Hello,

We sell garden and driveway goods through DIY chains. Many of our customers have a car but no garage, and they want a portable canopy over it for a season: a roof against sun, rain and bird droppings, open at the sides and ends. Please design one for us. We expect to sell 60,000 a year.

The chains stock this as the 10 x 20 ft class, so the plan must be within 2% of 3,048 x 6,096 mm. It has to take a car 5 m long, 1.9 m wide and 1.8 m high. The cover may not hang lower than 1.65 m at the sides, and the top must stay below 3.2 m.

Two people should put it up and take it down without a ladder. The only tool they have is the mallet for the ground stakes. No packed piece may be longer than 1.2 m, and the kit, without our anchor set, must weigh under 65 kg.

Owners will sweep snow off and take the cover off before a storm. Until then it should carry 1,000 N of light snow spread evenly over the roof, and stand in gusts of 12 m/s once anchored. We pack our existing anchor set with it (foot plates for legs up to 60 mm across, stakes and four guy ropes), so leave somewhere high up to tie the ropes. Frame and cover should last two summers outdoors.

The kit should cost us no more than 120 dollars to make, boxed.

Our works cuts, machines, presses, bends and welds steel and aluminium, and has paint and plating lines. The textile side sews and welds sheeting; its cutting table is 3 m by 1.5 m. We buy in mouldings, castings, cordage and hardware from regular suppliers.

Regards,
Product manager, outdoor range

The designer's answer:

**What the brief fixes**

The plan is set by the class. The height has a floor (1.65 m under the cover's edge) and a ceiling (3.2 m). The 1.2 m packing limit means every long member is made of several pieces, so the joints largely decide cost, stiffness and ease of assembly.

- Snow: of 1,000 N spread over three arches, the middle one takes half, 500 N. If the feet are free to slide, its ridge sees 500 × 2.99 / 8 = 187 N·m. Staked feet move part of this to the eaves, about 84 N·m.
- Wind: at 12 m/s the pressure is 0.5 × 1.25 × 12² = 90 Pa. Taken as suction on 18.4 m² of plan, that lifts with about 1,660 N.

**Arches, bays and joints**

| Question | Option | Result |
|---|---|---|
| Arches | Two | The ridge rail spans 5.94 m and carries 500 N: 215 MPa, close to the yield of 235, and about 150 mm of sag |
| | **Three** | Rails span 2.94 m: 53 MPa and 9 mm |
| | Four | About 8 kg more tube, three more connectors and two more legs beside the car |
| Frame tube | 38.1 x 0.9 mm | Saves about 11 kg, but 196 MPa at the ridge and 2.4 times as flexible |
| | **50.8 x 0.9 mm** | 108 MPa; the stiffness stands in for braces |
| Tube joints | Separate sleeves | 24 more pieces in each kit, 1.44 million a year |
| | **One end reduced to enter the next tube** | No extra piece |
| Roof pitch | 20 degrees | About 0.3 m lower, but needs 110 degrees at the eave and 140 at the ridge: two connectors |
| | **30 degrees** | 120 degrees at both: one connector |

The pitch follows from the cost aim. With upright legs an eave encloses 90 + p degrees and a ridge 180 − 2p. These are equal at p = 30, so one bent elbow serves all nine places.

**Cutting the frame to fit the box**

A rail has to fill 2,941 mm between elbow faces, so it needs three pieces: two swaged tubes of 1,022 mm and a plain cross tube of 1,032 mm, less two laps of 68 mm. The same swaged tube is the lower leg and the upper part of each rafter, which makes 24 in a kit. A 991 mm upper leg and a 610 mm rafter tube complete the arch. The longest piece is 1,032 mm.

**Joints that hold without pins**

The swage is a 48.15 mm spigot, 65 mm long, behind an 8 mm shoulder. It enters a 49.0 mm bore. Four layers of 0.07 mm powder coat leave 0.57 mm of play. The mouth of the outer tube stops on the shoulder, which carries compression, and the lap carries bending.

Two opposite dimples on the spigot stand 0.09 mm over the bore in bare steel and spring the joint slightly oval. The grip is estimated at 55 N, against 11 N for a hanging lower leg. Two more dimples, 120 mm from the plain end, grip in the rail sockets. They stay clear of an elbow's arm, which takes only 102 mm of tube.

**Connectors from the next tube size up**

Tube of 53.975 x 1.2 mm has a 51.575 mm bore, so the 50.8 mm frame tube slides in with 0.775 mm of play before coating. The stubs are cut from it. The elbows have a 2.4 mm wall round the same bore, as 1.2 mm would yield under snow; 60,000 kits take about 190 km of this tube a year, enough to have it rolled to order. Legs and rafters go in until they wedge in the bend at about 5 degrees. Rails enter stubs welded square to the elbow and stop against its side, 133 mm deep. There is no lengthwise brace, so this depth keeps the arches upright.

Each end arch has three connectors with one stub; the middle arch has three with two. The anchor set's four guys tie round the corner connectors, and two more round the middle arch's eave connectors, above all the leg joints.

**A cover with no holes in the roof**

The cover is coated polyethylene weave with hot-air seams. The roof's length cannot be halved on a 3 m table (3,036 mm with the lap), so it is three panels long and three runs wide.

Eyelets through the roof would leak. Instead, four straps hang under it, each with six eyelets, and elastic ball ties pull them to the eave rails. Both sides pull over the ridge, which also draws the rafter joints shut. At 12 m/s each of the 24 ties holds down 1,660 / 24 = 69 N; at 53 degrees to the ground that is a pull of about 87 N.

A band closes the top of each gable. A rope in its hem is hooked to the corner legs. Pulled tight, it draws the band round the end arch and keeps the rails in their stubs.

**How each piece is made**

| Piece (per kit) | Material | Process | What it asks of the shape |
|---|---|---|---|
| Swaged tube (24) | S235 steel | Saw, reduce one end in a die, dimple, powder coat | Small reduction, room for coats |
| Upper leg (6) | S235 | Saw, drill in a jig, powder coat | Hole far from the ends |
| Rafter tube, cross tube (6 each) | S235 | Saw, deburr, powder coat | Square ends, the same stock |
| Elbow (9) | S235 | Mandrel bend | 3 diameters of radius, straight ends to clamp |
| Stub (12) | S235 | Saw, notch, MIG weld to the elbow, powder coat together | Saddle that follows the bend, blunt ears |
| Roof panels (9), gable half-bands (4), straps (4) | Coated polyethylene weave | Cut flat, fold, hot-air weld | Single curves, 20 mm seams |

Bought: 24 brass 12 mm eyelets with washers, 26 ball ties of 200 mm (two are spare), four zinc-plated S-hooks and two 5 mm polyester ropes. For the middle arch, two guys of the same rope, 3 m long, and two steel stakes of 12 x 500 mm go in the box.

**Building it at waist height**

1. At the works, weld and coat the connectors, set the eyelets in the loose straps, and weld up the cover with its ropes in the hems.
2. On site, build the three roof arches and link them with the rails. With the eave connectors on the ground, the ridge is about 1.05 m up, so nobody needs a ladder.
3. Tie the six guys to the eave connectors and stake them, slack. Lay the cover on and fit the ties.
4. Lift one side and push in the upper legs, then the lower legs. Repeat on the other side.
5. Hook the gable ropes to the corner legs, pull them tight and knot them. Fit and stake the foot plates, then draw the guys tight.

**Check against the brief**

The model below shows the canopy before it is anchored, without guys, stakes or foot plates.

| Target | Verdict |
|---|---|
| Plan within 2% | Met: 3,046 x 6,052 mm |
| Car 5 x 1.9 x 1.8 m | Met: 6.05 m of roof; 2.94 m between legs; about 2.1 m under the gable band above the car's edges |
| Sides no lower than 1.65 m | Met: 1.82 m under the skirt; only the gable ropes run lower, to the corner legs |
| Top below 3.2 m | Met: 2.89 m |
| No piece over 1.2 m | Met: 1,032 mm |
| Under 65 kg | Not shown yet: about 62 kg with the two middle guys and their stakes, of which 40.3 m of frame tube at 1.11 kg/m is 45 kg and the nine elbows are 10 kg; the cover, the paint and the box could use up the other 3 kg, and have to be weighed |
| Two people, no ladder, mallet only | To be tested; there are no threaded fasteners |
| 1,000 N of snow | Missed for now: the middle arch's eave elbows come to 218 MPa by estimate, too close to the yield of 235 to rely on, and the legs and rafters in them are not yet shown to stay under it (see below) |
| Fits the anchor set | Met: 50.8 mm legs, where the plates take 60; the guys tie round the corner connectors, about 2 m up |
| 12 m/s gusts, anchored | To be tested, with six guys: with the set's four alone the middle arch could rise off its legs, by estimate (see below) |
| Two summers outdoors | To be tested, once a UV-stabilised grade is set for the weave and the ball ties |
| 120 dollars | Not costed, which must be done before release; served by one elbow, one swaged tube for 24 places, thin stock tube and no separate couplers; the elbows' thicker tube and the two middle guys add to it |

Weak spots:

- The mouth of an eave elbow is the tightest place under snow. With a 1.2 mm wall I estimate 210 MPa there with 333 N on an arch, so the middle arch's 500 N would give 210 × 500 / 333 = 315 MPa, over the yield of 235. A harsher estimate reaches yield at about 270 N, which makes 235 × 500 / 270 = 435 MPa. The elbows' 2.4 mm wall at least halves this, to 435 × 1.2 / 2.4 = 218 MPa, for about 5 kg more steel. That is only 7% under yield, so it needs a closer sum. The legs and rafters in them take the same push on a 0.9 mm wall. What that wall bears has still to be worked out, and the model has nothing to relieve it. Unless that sum clears them, these tube ends need an inner sleeve before release; a thicker wall would keep the swage out of the other end. A load test must then confirm the full 1,000 N; sweeping the snow off early does not replace it.
- The middle arch is estimated to yield in a side gust of 14 to 15 m/s. This is no storm frame.
- Unanchored, it lifts at just over 7 m/s: at 7.3 m/s, 33 Pa × 18.4 m² is 610 N, against 600 N of weight. It must never be left without its guys, so step 3 stakes them before the cover goes on, and they come off after it.
- At the worst stack of tolerances a rail may need about 236 N to seat, which means the mallet.
- The two middle upper legs are held in their connectors only by the wedge. At 12 m/s half the lift, 830 N, falls on their arch, which could rise off them with only the anchor set's four guys at the corners. Two more guys with stakes of their own, close beside these legs, hold its eave connectors down. Each stake is pulled almost straight up, with as much as 830 / 2 = 415 N, and its hold in the ground must be tested.

design.py (build123d, millimetres) builds the pieces and their assembly, and ends with product, the parts list, where each made piece names the folder of its shop programs. Its other words: bodies: what moves as one, the first standing still; joins: how the copies of a body hold; order: each copy with the way it comes from, and how far; set: formed after fitting; in_place: wound, tied or threaded where it sits; carries: the load of its use; yearly: how many are made in a year; spec: the ratings, loads, sizes and flows of such a product.

FILE: design.py
from itertools import pairwise
from math import asin, atan2, cos, degrees, hypot, radians, sin, sqrt, tan
from build123d import *

# The canopy stands as it does before it is anchored. On site the legs get feet and stakes, and six guys are tied round
# the eave connectors, above all the leg joints, to take the wind's lift to the ground; these are left out

# Frame tubes: 2 in x 20 gauge welded steel tube
TUBE_D = 50.8
TUBE_WALL = 0.9
LEG_L, SWAGED_L, RAFTER_L, CROSS_L = 991, 1022, 610, 1032
SPIGOT_D, SPIGOT_L, SHOULDER_L = 48.15, 65, 8  # the swage and the shoulder that stops it
HOLE_D, HOLE_Z = 8, LEG_L / 2  # for a rope's hook, which takes its far side on a front leg: through both walls

# Two opposite dimples at each end spring a swaged tube's joints a little oval, and the play between them leaves room
# for that. The two powder coats add to their interference, and the joints go on and off by hand
GRIP = 0.09  # interference on the diameter, in bare steel
DIMPLE_R = 8  # the punch's nose
SPIGOT_GRIP, RAIL_GRIP = 15, 120  # from the two ends; the second lies just inside a stub's mouth, but outside an elbow's arm

# Connectors: the stubs are 2 1/8 in x 18 gauge tube, whose bore is the socket for the 2 in tube. The elbows have twice
# the wall round the same bore, to carry the snow
SOCKET_D = 56.375  # the elbow's
SOCKET_WALL = 2.4
STUB_WALL = 1.2
PITCH = 30  # at this pitch the eaves and the ridge take the same elbow
BEND = 2 * PITCH
BEND_R, ARM_L = 170, 85  # the thin wall needs 3 diameters of radius, and the bender's clamp 1.5 of straight
STUB_L = 161  # from the elbow's middle plane
NOTCH_D, NOTCH_Z, NOTCH_TURN, EAR = 56.4, 0.3, 4, 12  # two round cuts that follow the bend, and the blunt ears

# Tarp: coated polyethylene weave
SKIRT = 205  # from the eave corner down to the edge
CLOTH, SEAM, FOLD_R = 0.25, 20, 1
HEM_R = CLOTH  # hems are welded flat; they are drawn a little open, as folded
SNIP_STEP, SNIP_W = 10, 0.3  # a band's seam allowance is notched round the curves: degrees apart, width at the root
LAP_RISE = 0.1  # a welded lap is rolled nearly flat: its plies are drawn sunk into each other
PANELS, RIDGE_LEG = 3, 640  # the roof is three runs of lapped panels that fit the cutting table
STRAP_L, STRAP_W, STRAP_R = 2760, 70, 10  # eyelet strap, one for each eave rail of a bay
STRAP_HEM = 60  # it is folded double under the eyelets
STRAP_UP = 135  # it leaves the roof this far uphill of the eave corner
TIES, TIE_STEP, EYELET_IN = 6, 520, 30
EYELET_HOLE, EYELET_PUNCH, EYELET_RIM = 12, 12.6, 21.5  # standard 12 mm eyelet with washer
EYELET_DOME, EYELET_SHEET, EYELET_ROLL = 2.3, 0.3, 1.6
CORD_D, CORD_STEP, LOOP_R, BALL_D = 4, 4.2, 6, 25  # ball tie
TIE_FREE = 200  # an 8 in tie, stretched by about half as it is fitted

# A rope runs in the hem of each gable band. Its ends are the corner ropes: hooked to the upper legs and knotted tight,
# they draw the band down and in round the end arch, which keeps the rails in their stubs and the roof on its legs
ROPE_D, ROPE_TURN_R, KNOT_D, KNOT_UP = 5, 10, 16, 40
SLEEVE_R, SLEEVE_TURN, SLEEVE_END = 2.75, 30, 82  # the hem round the rope, which ends this far from the leg's axis
HOOK_WIRE, HOOK_R, HOOK_STEP, HOOK_OUT, HOOK_TIP = 4, 6, 26, 8.5, 6  # S-hook: its two curls, one above and outside the other

TUBE_R, SOCKET_R = TUBE_D / 2, SOCKET_D / 2
TUBE_BORE, SOCKET_BORE = TUBE_D - 2 * TUBE_WALL, SOCKET_D - 2 * SOCKET_WALL
SIN, COS, TAN = sin(radians(PITCH)), cos(radians(PITCH)), tan(radians(PITCH))
CROWN = 1 / COS - 1  # from a corner to the middle of its bend, for a radius of 1
LAP = SPIGOT_L + SHOULDER_L * (TUBE_BORE - SPIGOT_D) / (TUBE_D - SPIGOT_D)  # a mouth meets the shoulder
# A leg or rafter is pushed into an elbow until it is wedged: its rim on the outer wall of the bend, its side on the inner wall
SHIFT = (SOCKET_BORE - TUBE_D) / 2  # toward the inside of the bend
SEAT = BEND_R * TAN - sqrt((BEND_R + SOCKET_BORE / 2) ** 2 - (BEND_R + TUBE_R - SHIFT) ** 2)  # from the corner to its end
REACH = BEND_R * TAN + ARM_L  # from the corner to the mouth of an arm
NOTCH_L = SOCKET_R + (BEND_R + SOCKET_R) * tan(radians(NOTCH_TURN))  # a cut ends in the stub's middle plane
RAIL_DROP = BEND_R * CROWN  # from the corner to the rail
SLOPE = SWAGED_L + RAFTER_L - LAP + 2 * SEAT
HALF_SPAN, RISE = SLOPE * COS, SLOPE * SIN
LEG_X = HALF_SPAN - SHIFT
EAVE_Z = SWAGED_L + LEG_L - LAP + SEAT
BAY = 2 * (SWAGED_L - LAP) + CROSS_L + SOCKET_D

ROOF_L = 2 * (BAY + SOCKET_R + 2 * CLOTH)
PANEL_L = (ROOF_L - SEAM) / PANELS + SEAM
SKIRT_LEG = SKIRT + SOCKET_R * TAN
SLOPE_LEG = SLOPE + 2 * SOCKET_R * TAN - RIDGE_LEG + SEAM
RIDGE_R = BEND_R + SOCKET_R + LAP_RISE / (1 - COS)  # the roof lies on the ridge elbows
EAVE_R = (SOCKET_R / COS + RAIL_DROP - TUBE_R - CORD_D) / CROWN  # and on the cords round the eave rails
STRAP_RUN, STRAP_FALL = STRAP_UP - RAIL_DROP * SIN, SOCKET_R - CLOTH / 2 + RAIL_DROP * COS
STRAP_DIP = degrees(atan2(STRAP_FALL, STRAP_RUN))  # the ties pull the strap straight toward the rail
STRAP_ROOT = hypot(STRAP_RUN, STRAP_FALL)
EYELET_X = STRAP_ROOT - STRAP_W + EYELET_IN  # from the rail's axis
EYELET_GRIP = 2 * (CLOTH + HEM_R)
TIE_YS = [(n - (TIES - 1) / 2) * TIE_STEP for n in range(TIES)]
HEM_L = PANEL_L - 2 * (SEAM + 1)  # a skirt's hem stops at the laps
BAND_INSET = FOLD_R + CLOTH
BAND_PEAK = (HALF_SPAN + SOCKET_R - BAND_INSET) * TAN - SKIRT  # of the band's lower edge, above the eave corner
SLEEVE_L = (HALF_SPAN - SLEEVE_END) / COS - SEAM
SLEEVE_SLANT = ((2 * SLEEVE_R + CLOTH) * cos(radians(SLEEVE_TURN)) - CLOTH - HEM_R) / sin(radians(SLEEVE_TURN))  # back to the band
HOOK_Y = TUBE_R - TUBE_WALL / 2  # the middle of the curl in the leg's hole
HOOK_Z = SWAGED_L - LAP + HOLE_Z + (HOLE_D - HOOK_WIRE) / 2 + HOOK_R


def gable(left, right):
    """Two legs that fall at the roof's pitch from a corner at the origin."""
    return (-left * COS, -left * SIN), (0, 0), (right * COS, -right * SIN)


def make_tube(length, d=TUBE_D, wall=TUBE_WALL):
    with BuildPart() as tube:
        with BuildSketch():
            Circle(d / 2)
            Circle(d / 2 - wall, mode=Mode.SUBTRACT)
        extrude(amount=length)
    return tube.part


def make_upper_leg():
    with BuildPart() as leg:
        add(make_tube(LEG_L))
        with Locations(Plane.XZ * Pos(0, HOLE_Z)):
            Hole(HOLE_D / 2)
    return leg.part


def make_rafter_tube():
    return make_tube(RAFTER_L)


def make_cross_tube():
    return make_tube(CROSS_L)


def make_swaged_tube():
    neck, nose = SWAGED_L - SPIGOT_L, DIMPLE_R + TUBE_WALL
    outside = [(TUBE_R, 0), (TUBE_R, neck - SHOULDER_L), (SPIGOT_D / 2, neck), (SPIGOT_D / 2, SWAGED_L)]
    grips = (TUBE_BORE, SWAGED_L - SPIGOT_GRIP), (SOCKET_BORE, RAIL_GRIP)
    dimples = [Rot(0, 0, side) * Pos(0, (bore + GRIP) / 2 - nose, z) for bore, z in grips for side in (0, 180)]
    with BuildPart() as tube:
        for wall, mode in ((0, Mode.ADD), (TUBE_WALL, Mode.SUBTRACT)):  # the outside, then the bore
            with BuildPart(mode=mode):
                with BuildSketch(Plane.XZ):
                    Polygon((0, 0), *[(r - wall, z) for r, z in outside], (0, SWAGED_L), align=None)
                revolve(axis=Axis.Z)
                with Locations(dimples):
                    Sphere(nose - wall)
    return tube.part


def make_elbow():
    with BuildPart() as elbow:
        with BuildLine(Plane.XZ) as path:
            FilletPolyline(*gable(REACH, REACH), radius=BEND_R)
        with BuildSketch(Plane(path.wire() @ 0, z_dir=path.wire() % 0)):
            Circle(SOCKET_R)
            Circle(SOCKET_R - SOCKET_WALL, mode=Mode.SUBTRACT)
        sweep(path=path.wire())
    return elbow.part


def notch(way):
    """One cut of a stub's saddle: z runs along the elbow's centre line, inward from outside the stub."""
    return Pos(0, BEND_R) * Rot(0, 0, way * NOTCH_TURN) * Pos(way * SOCKET_R, -BEND_R, NOTCH_Z) * Rot(0, -way * 90, 0)


def make_stub():
    """y points to the inside of the elbow's bend."""
    with BuildPart() as stub:
        with Locations((0, 0, EAR)):
            add(make_tube(STUB_L - EAR, SOCKET_BORE + 2 * STUB_WALL, STUB_WALL))
        with Locations(notch(-1), notch(1)):
            Cylinder(NOTCH_D / 2, NOTCH_L, align=(Align.CENTER, Align.CENTER, Align.MIN), mode=Mode.SUBTRACT)
    return stub.part


def make_cloth(points, radius, length):
    """A strip along y, whose middle plane runs through three points, rounded at the second."""
    with BuildPart() as cloth:
        with BuildSketch(Plane.XZ):
            with BuildLine():
                FilletPolyline(*points, radius=radius + CLOTH / 2)
            trace(line_width=CLOTH)
        extrude(amount=length / 2, both=True)
    return cloth.part


def make_hem(width, length):
    """Folded under from an edge on the y axis, of a cloth that lies toward +x."""
    with BuildPart() as hem:
        with BuildSketch(Plane.XZ):
            with BuildLine():
                turn = JernArc((0, 0), (-1, 0), HEM_R + CLOTH / 2, 180)
                PolarLine(turn @ 1, width, 0)
            trace(line_width=CLOTH)
        extrude(amount=length / 2, both=True)
    return hem.part


def make_side_panel():
    points = gable(SLOPE_LEG, SKIRT_LEG)
    with BuildPart() as panel:
        add(make_cloth(points, EAVE_R, PANEL_L))
        with Locations(Pos(points[-1][0], 0, points[-1][1]) * Rot(0, PITCH, 180)):
            add(make_hem(SEAM, HEM_L))
    return panel.part


def make_ridge_panel():
    return make_cloth(gable(RIDGE_LEG, RIDGE_LEG), RIDGE_R, PANEL_L)


def make_eyelet_strap():
    """The rail's axis is the y axis."""
    seam = Vector(SEAM, 0).rotate(Axis.Z, -STRAP_DIP)
    points = (STRAP_ROOT - STRAP_W, 0), (STRAP_ROOT, 0), (STRAP_ROOT + seam.X, seam.Y)
    with BuildPart() as strap:
        add(make_cloth(points, STRAP_R, STRAP_L))
        with Locations(points[0]):
            add(make_hem(STRAP_HEM, STRAP_L))
        with Locations([(EYELET_X, y) for y in TIE_YS]):
            Hole(EYELET_PUNCH / 2)
    return strap.part


def band_rim():
    """Where half a gable band meets the roof, from the skirt's edge to the peak, with the eave corner at y = 0."""
    x, y = HALF_SPAN + SOCKET_R - BAND_INSET, (SOCKET_R - BAND_INSET) * TAN
    eave_r, ridge_r = EAVE_R - BAND_INSET, RIDGE_R - BAND_INSET
    curves = ((x - eave_r, y - eave_r * TAN), eave_r, 0, BEND), ((0, y + x * TAN - ridge_r / COS), ridge_r, BEND, 90)
    return [Vector(x, -SKIRT), *[Vector(centre) + Vector(radius, 0).rotate(Axis.Z, angle)
                                 for centre, radius, start, end in curves for angle in range(start, end + 1, SNIP_STEP)]]


def band_outline():
    rim, lap = band_rim(), SEAM / 2  # the halves lap at the peak
    top = rim[-1] - Vector(lap, lap * tan(radians(SNIP_STEP / 2)))
    with BuildSketch() as outline:
        Polygon(*rim, top, (-lap, BAND_PEAK - lap * TAN), (0, BAND_PEAK), align=None)
    return outline.sketch


def band_seams():
    """Each stretch of the rim as a plane at its middle, x outward, and its length."""
    return [(Plane((a + b) / 2, x_dir=(b - a).rotate(Axis.Z, -90)), (b - a).length - SNIP_W) for a, b in pairwise(band_rim())]


def band_hem():
    """On the band's lower edge, at the middle of its hem, with x out of the cloth."""
    return Pos(0, BAND_PEAK) * Rot(0, 0, -90 - PITCH) * Pos(0, SEAM + SLEEVE_L / 2)


def make_right_band():
    fold, wrap = FOLD_R + CLOTH / 2, SLEEVE_R + CLOTH / 2
    with BuildPart() as band:
        extrude(band_outline(), amount=CLOTH, dir=(0, 0, 1))
        # The seam allowance is folded in under the roof all along the rim; round the curves its notches close as it turns.
        # The welder eases each tab to the curve; here they are straight
        for edge, length in band_seams():
            with BuildSketch(Plane(edge.origin, x_dir=edge.x_dir, z_dir=-edge.y_dir)):
                with BuildLine():
                    turn = JernArc((0, CLOTH / 2), (1, 0), fold, -90)
                    Line(turn @ 1, (fold, -SEAM))
                trace(line_width=CLOTH)
            extrude(amount=length / 2, both=True)
        # The hem wraps the rope and is welded back onto the band
        with BuildSketch(Plane(band_hem() * Rot(90, 0, 0))):
            with BuildLine():
                turn = JernArc((0, CLOTH / 2), (1, 0), wrap, -180 - SLEEVE_TURN)
                slant = PolarLine(turn @ 1, SLEEVE_SLANT, direction=turn % 1)
                back = JernArc(slant @ 1, turn % 1, wrap, SLEEVE_TURN)
                PolarLine(back @ 1, SEAM, 180)
            trace(line_width=CLOTH)
        extrude(amount=SLEEVE_L / 2, both=True)
    return band.part


def make_left_band():
    return mirror(make_right_band(), Plane.YZ)


def make_rope_hook():
    """About the middle of its lower curl, with x out of the leg."""
    upper = Vector(HOOK_OUT, 0, HOOK_STEP)
    lean = degrees(atan2(HOOK_STEP, HOOK_OUT) + asin(2 * HOOK_R / upper.length)) - 90
    with BuildPart() as hook:
        with BuildLine(Plane.XZ) as wire:
            tip = Line((-HOOK_R, HOOK_TIP), (-HOOK_R, 0))
            curl = JernArc(tip @ 1, tip % 1, HOOK_R, 180 + lean)
            back = Line(curl @ 1, upper - curl @ 1)
            JernArc(back @ 1, back % 1, HOOK_R, -280)
        with BuildSketch(Plane(wire.wire() @ 0, z_dir=wire.wire() % 0)):
            Circle(HOOK_WIRE / 2)
        sweep(path=wire.wire())
    return hook.part


def make_gable_rope():
    """As tied on the front arch, about the middle of its eave corners; each knot is drawn as a ball"""
    y, turn = SLEEVE_R - SOCKET_R - CLOTH / 2, (HOOK_WIRE + ROPE_D) / 2
    peak = Vector(0, y, BAND_PEAK - sqrt((SLEEVE_R - ROPE_D / 2) ** 2 - (CLOTH / 2) ** 2) / COS)  # it lies in both halves' hems
    end = peak + Vector(COS, 0, -SIN) * (SLEEVE_L + SEAM + ROPE_TURN_R)
    eye = Vector(LEG_X, HOOK_Y + HOOK_OUT, HOOK_Z + HOOK_STEP + HOOK_R - EAVE_Z)
    right = [end, eye + (-turn, 0, KNOT_UP), eye + (-turn, 0, 0)]
    left = [Vector(-p.X, p.Y, p.Z) for p in reversed(right)]
    with BuildPart() as rope:
        with BuildLine() as run:
            FilletPolyline(*left, peak, *right, radius=ROPE_TURN_R)
            for side in (-1, 1):
                x, y, z = side * eye.X, eye.Y, eye.Z
                loop = ThreePointArc((x - side * turn, y, z), (x, y, z - turn), (x + side * turn, y, z))
                Line(loop @ 1, loop @ 1 + (0, 0, KNOT_UP))
        with BuildSketch(Plane(run.wire() @ 0, z_dir=run.wire() % 0)):
            Circle(ROPE_D / 2)
        sweep(path=run.wire())
        with Locations([(side * eye.X, eye.Y, eye.Z + KNOT_UP) for side in (-1, 1)]):
            Sphere(KNOT_D / 2)
    return rope.part


def make_eyelet():
    """As set, with the front of the cloth at z = 0."""
    wide, back = (EYELET_RIM - EYELET_HOLE) / 4, -EYELET_GRIP - EYELET_SHEET
    with BuildPart() as eyelet:
        with BuildSketch(Plane.XZ):
            with Locations((EYELET_HOLE / 2 + wide, 0)):  # the flange is a hollow dome
                Ellipse(wide, EYELET_DOME)
                Ellipse(wide - EYELET_SHEET, EYELET_DOME - EYELET_SHEET, mode=Mode.SUBTRACT)
                Rectangle(2 * EYELET_RIM, EYELET_RIM, align=(Align.CENTER, Align.MAX), mode=Mode.SUBTRACT)
        revolve(axis=Axis.Z)
        with BuildSketch(Plane.XZ):
            with Locations((EYELET_HOLE / 2 + EYELET_ROLL / 2, back)):  # the tube's end, rolled over the washer
                Circle(EYELET_ROLL / 2)
                Circle(EYELET_ROLL / 2 - EYELET_SHEET * 0.8, mode=Mode.SUBTRACT)
                Rectangle(2 * EYELET_RIM, EYELET_RIM, align=(Align.CENTER, Align.MIN), mode=Mode.SUBTRACT)
            with Locations((EYELET_HOLE / 2, back)):
                Rectangle(EYELET_SHEET, -back, align=(Align.MIN, Align.MIN))
        revolve(axis=Axis.Z)
    return eyelet.part


def make_eyelet_washer():
    with BuildPart() as washer:
        with Locations((0, 0, -EYELET_GRIP - EYELET_SHEET / 2)):
            Cylinder(EYELET_RIM / 2, EYELET_SHEET)
            Hole(EYELET_PUNCH / 2 + 0.05)
    return washer.part


def make_ball_tie():
    """As tied: two strands round the rail, whose axis is the y axis, and through the eyelet."""
    wrap = TUBE_R + CORD_D / 2
    eye = EYELET_X - sqrt((EYELET_HOLE - CORD_D) ** 2 - CORD_STEP ** 2) / 2 - LOOP_R
    lean = (wrap - LOOP_R) / eye
    u, v = lean, sqrt(1 - lean ** 2)
    with BuildPart() as tie:
        for y in (-CORD_STEP / 2, CORD_STEP / 2):
            with BuildLine(Plane.XZ.offset(y)) as loop:
                rail = ThreePointArc((wrap * u, wrap * v), (-wrap, 0), (wrap * u, -wrap * v))
                turn = ThreePointArc((eye + LOOP_R * u, -LOOP_R * v), (eye + LOOP_R, 0), (eye + LOOP_R * u, LOOP_R * v))
                Line(rail @ 1, turn @ 0)
                Line(turn @ 1, rail @ 0)
            with BuildSketch(Plane(loop.wire() @ 0, z_dir=loop.wire() % 0)):
                Circle(CORD_D / 2)
            sweep(path=loop.wire())
        with Locations((0, 0, -TUBE_R - BALL_D / 2)):
            Sphere(BALL_D / 2)
    return tie.part


# Places. side: -1 left eave, 0 ridge, 1 right eave; arch: -1 front, 0 middle, 1 back
SIDES = ARCHES = (-1, 0, 1)
EAVES = (-1, 1)
STUBS = [(side, arch, way) for arch, way in ((-1, 1), (0, -1), (0, 1), (1, -1)) for side in SIDES]
LEGS = [(side, arch) for arch in ARCHES for side in EAVES]
HOOKS = [(side, arch) for side, arch in LEGS if arch]


def corner(side, y):
    """Where two centre lines of an arch meet: z points out of the corner and, at an eave, x down and outward, 30 degrees off the leg."""
    return Pos(side * HALF_SPAN, y, EAVE_Z if side else EAVE_Z + RISE) * Rot(0, 0, 180 * (side < 0)) * Rot(0, BEND * abs(side), 0)


def in_arm(side, arch, way):
    return corner(side, arch * BAY) * Rot(0, way * (90 + PITCH), 0) * Pos(way * SHIFT, 0, SEAT)


def on_rail(side, arch, way, along=0):
    turned = Rot(0, 0, 180 * (way * (side or 1) < 0)) * Rot(-90, 0, 0)
    return corner(side, arch * BAY) * Pos(0, 0, -RAIL_DROP) * turned * Pos(0, 0, along)


def on_roof(side, n):
    """The ridge run laps over the side runs, and the middle panel of a run over its neighbours."""
    layer = (side == 0) + (n == 0)
    return corner(side, n * (PANEL_L - SEAM)) * Pos(0, 0, (SOCKET_R + CLOTH / 2 + layer * LAP_RISE) / COS)


def on_gable(end, layer):
    return Pos(0, end * (BAY + SOCKET_R + layer * CLOTH), EAVE_Z) * Rot(0, 0, 180 * (end > 0)) * Rot(90, 0, 0)


def at_hook(side, end):
    """In the hole on the inner side of a corner leg."""
    return Pos(side * LEG_X, end * (BAY - HOOK_Y), HOOK_Z) * Rot(0, 0, -end * 90)


def at_strap(side, bay):
    """On the middle of an eave rail, with x toward the strap."""
    return corner(side, bay * BAY / 2) * Pos(0, 0, -RAIL_DROP) * Rot(0, STRAP_DIP - PITCH, 0) * Rot(0, 0, 180)

if __name__ == "__main__":
    elbow, stub, swaged, cross = make_elbow(), make_stub(), make_swaged_tube(), make_cross_tube()
    rafter, leg = make_rafter_tube(), make_upper_leg()
    side_panel, ridge_panel, right_band, left_band = make_side_panel(), make_ridge_panel(), make_right_band(), make_left_band()
    strap, eyelet, washer, tie = make_eyelet_strap(), make_eyelet(), make_eyelet_washer(), make_ball_tie()
    rope, hook = make_gable_rope(), make_rope_hook()
    straps = [at_strap(side, bay) for side in EAVES for bay in (-1, 1)]
    eyelets = [place * Pos(EYELET_X, y, CLOTH / 2) for place in straps for y in TIE_YS]
    assembly = Compound(children=[
        *[corner(side, arch * BAY) * elbow for arch in ARCHES for side in SIDES],  # Elbow
        *[on_rail(*place) * stub for place in STUBS],  # Stub
        *[on_rail(*place, SOCKET_R) * swaged for place in STUBS],  # Swaged tube
        *[in_arm(0, arch, side) * swaged for side, arch in LEGS],  # Swaged tube
        *[Pos(side * LEG_X, arch * BAY) * swaged for side, arch in LEGS],  # Swaged tube
        *[on_rail(*place, SOCKET_R + SWAGED_L - LAP) * cross for place in STUBS if place[2] > 0],  # Cross tube
        *[in_arm(side, arch, -1) * rafter for side, arch in LEGS],  # Rafter tube
        *[Pos(side * LEG_X, arch * BAY, SWAGED_L - LAP) * leg for side, arch in LEGS],  # Upper leg
        *[on_roof(side, n) * side_panel for n in (-1, 1, 0) for side in EAVES],  # Side panel
        *[on_roof(0, n) * ridge_panel for n in (-1, 1, 0)],  # Ridge panel
        *[on_gable(end, 0) * right_band for end in (-1, 1)],  # Right band
        *[on_gable(end, 1) * left_band for end in (-1, 1)],  # Left band
        *[place * strap for place in straps],  # Eyelet strap
        *[place * eyelet for place in eyelets],  # Eyelet
        *[place * washer for place in eyelets],  # Eyelet washer
        *[place * Pos(0, y) * tie for place in straps for y in TIE_YS],  # Ball tie
        *[at_hook(*place) * hook for place in HOOKS],  # Rope hook
        *[Pos(0, end * BAY, EAVE_Z) * Rot(0, 0, 180 * (end > 0)) * rope for end in (-1, 1)],  # Gable rope
    ])


def copies(name, *numbers):
    return [f"{name}-{n}" for n in numbers]


def put(names, way, travel=150):
    return {"put": names, "from": way, "travel": travel}


def elbow_of(side, arch):
    return f"Elbow-{3 * arch + side + 5}"


def connector(side, arch):
    stubs = [put([f"Stub-{n}"], [0, way, 0]) for n, (s, a, way) in enumerate(STUBS, 1) if (s, a) == (side, arch)]
    return {"group": f"connector {side} {arch}", "steps": [{"put": [elbow_of(side, arch)]}, *stubs]}

def roof_arch(arch):
    rafters = [put([name], [side * COS, 0, -SIN]) for n, (side, a) in enumerate(LEGS, 1) if a == arch
               for name in (f"Swaged tube-{12 + n}", f"Rafter tube-{n}", f"@connector {side} {arch}")]
    return {"group": f"arch {arch}", "steps": [{"put": [f"@connector 0 {arch}"]}, *rafters]}


def eyelet_strap(n, side):
    """The eyelets are set while the strap is still loose, with both faces in reach of the press."""
    front = list((at_strap(side, 1) * Pos(0, 0, 1)).position - at_strap(side, 1).position)
    numbers = range((n - 1) * TIES + 1, n * TIES + 1)
    return {"group": f"strap {n}", "steps": [{"put": [f"Eyelet strap-{n}"]}, put(copies("Eyelet washer", *numbers), [-v for v in front], 10),
                                             put(copies("Eyelet", *numbers), front, 10)]}


def hook_in(n, side, end):
    """The tip goes into the hole, and the hook swings up."""
    return {**put([f"Rope hook-{n}"], [0, -end, 0], 30), "turn": {"at": list(at_hook(side, end).position), "axis": [end, 0, 0], "angle": 90}}


UP, DOWN, BACK = [0, 0, 1], [0, 0, -1], [0, 1, 0]
EYELET_UNIT = f"tarp eyelet with washer {EYELET_HOLE} mm, rim {EYELET_RIM}, brass, set on {EYELET_GRIP} mm cloth"
TIE_NUMBERS = range(1, 4 * TIES + 1)
TIED_TUBES = [f"Swaged tube-{6 * bay + 3 * (y * side < 0) + side + 2}" if abs(y) > CROSS_L / 2 else f"Cross tube-{3 * bay + side + 2}"
              for side in EAVES for bay in (0, 1) for y in TIE_YS]
SEAMS = [
    *[(f"Side panel-{a}", f"Side panel-{b}") for a, b in ((1, 5), (3, 5), (2, 6), (4, 6))],
    *[(f"Ridge panel-{(n + 1) // 2}", f"Side panel-{n}") for n in range(1, 7)],
    *[(f"Ridge panel-{n}", "Ridge panel-3") for n in (1, 2)],
    *[(f"Right band-{n}", f"Left band-{n}") for n in (1, 2)],
    *zip(copies("Left band", 1, 2) + copies("Right band", 1, 2), copies("Side panel", 1, 4, 2, 3)),
    *[(f"{hand} band-{n}", f"Ridge panel-{n}") for hand in ("Left", "Right") for n in (1, 2)],
    *zip(copies("Eyelet strap", 1, 2, 3, 4) * 2, copies("Side panel", 1, 3, 2, 4, 5, 5, 6, 6)),
]

product = {
    "name": "Portable car canopy, 10 x 20 ft",
    "yearly": 60000,
    "pieces": {
        **{name: {"folder": name.lower().replace(" ", "_"), "material": "mild steel S235", "finish": "white paint"}
           for name in ("Elbow", "Stub", "Swaged tube", "Cross tube", "Rafter tube", "Upper leg")},
        **{name: {"folder": name.lower().replace(" ", "_"), "material": "fabric", "finish": "clear"}
           for name in ("Side panel", "Ridge panel", "Right band", "Left band", "Eyelet strap")},
        "Eyelet": {"bought": EYELET_UNIT, "material": "brass", "finish": "brass", "grams": 1.47, "set": True},
        "Eyelet washer": {"bought": EYELET_UNIT, "material": "brass", "finish": "brass", "grams": 0.61},
        "Ball tie": {"bought": f"ball bungee {TIE_FREE} mm, {CORD_D} mm cord, {BALL_D} mm ball", "material": "rubber", "finish": "white plastic", "grams": 12},
        "Rope hook": {"bought": f"S-hook {HOOK_WIRE} x {HOOK_STEP + 2 * HOOK_R + HOOK_WIRE} mm, zinc plated", "material": "mild steel S235", "finish": "zinc steel", "grams": 7},
        "Gable rope": {"bought": f"braided polyester rope {ROPE_D} mm, 5.5 m", "material": "fabric", "finish": "white plastic", "grams": 90},
    },
    "bodies": {"frame": []},
    "joins": [
        # The tubes go together by hand and part with a twist, with no pins or bolts, and are listed with no join. Swages and
        # rail ends hold by their dimples; legs and rafters wedge in the bends at 5 degrees. The ties draw the rafters shut,
        # and the gable ropes span the joints of the corner legs
        *[[f"Stub-{n}", elbow_of(side, arch), "weld"] for n, (side, arch, _) in enumerate(STUBS, 1)],  # MIG, all round
        *[[*pair, "weld"] for pair in SEAMS],  # hot-air seams, which leave no needle holes in the roof
        *[[f"Eyelet-{n}", f"Eyelet strap-{(n - 1) // TIES + 1}", "stake"] for n in TIE_NUMBERS],
        *[[f"Ball tie-{n}", other, "tie"] for n, tube in enumerate(TIED_TUBES, 1) for other in (f"Eyelet-{n}", tube)],
        *[[f"Rope hook-{n}", f"Upper leg-{LEGS.index(place) + 1}", "linked"] for n, place in enumerate(HOOKS, 1)],
        *[[f"Gable rope-{(n + 1) // 2}", f"Rope hook-{n}", "linked"] for n in (1, 2, 3, 4)],
    ],
    "order": [
        *[connector(side, arch) for arch in ARCHES for side in SIDES],
        *[eyelet_strap(n, side) for n, side in enumerate((-1, -1, 1, 1), 1)],
        {"group": "tarp", "steps": [
            {"put": ["Side panel-1"]},
            put(["Side panel-5"], [-1, 0, 1]), put(["Side panel-3"], BACK),
            put(copies("Ridge panel", 1, 2), UP), put(["Ridge panel-3"], UP),
            put(["Side panel-6"], DOWN), put(copies("Side panel", 2, 4), DOWN),
            put(copies("Right band", 1, 2), DOWN), put(copies("Left band", 1, 2), DOWN),
            *[put([f"@strap {n}"], DOWN) for n in (1, 2, 3, 4)]]},
        *[roof_arch(arch) for arch in ARCHES],
        {"put": ["@arch -1"]},
        *[put(names, BACK) for bay in (0, 1) for names in (
            copies("Swaged tube", *range(6 * bay + 1, 6 * bay + 4)), copies("Cross tube", *range(3 * bay + 1, 3 * bay + 4)),
            copies("Swaged tube", *range(6 * bay + 4, 6 * bay + 7)), [f"@arch {bay}"])],
        put(["@tarp"], UP, 1200),  # the guys are staked first, slack
        {"put": copies("Ball tie", *TIE_NUMBERS), "in_place": "tied"},
        *[put(names, DOWN) for first in (2, 1) for names in (
            copies("Upper leg", *range(first, 7, 2)), copies("Swaged tube", *range(18 + first, 25, 2)))],
        *[hook_in(n, *place) for n, place in enumerate(HOOKS, 1)],
        {"put": copies("Gable rope", 1, 2), "in_place": "tied"},  # it is laid in the hems as the tarp is made, and knotted last
    ],
    # A dusting of snow, which reaches the rafters through the tarp and the ridge rail
    "carries": [{"on": copies("Swaged tube", *range(13, 19)) + copies("Rafter tube", *range(1, 7)), "newtons": 1000}],
    "spec": {"size": [3048, 6096, 2896], "grams": 62000},
}
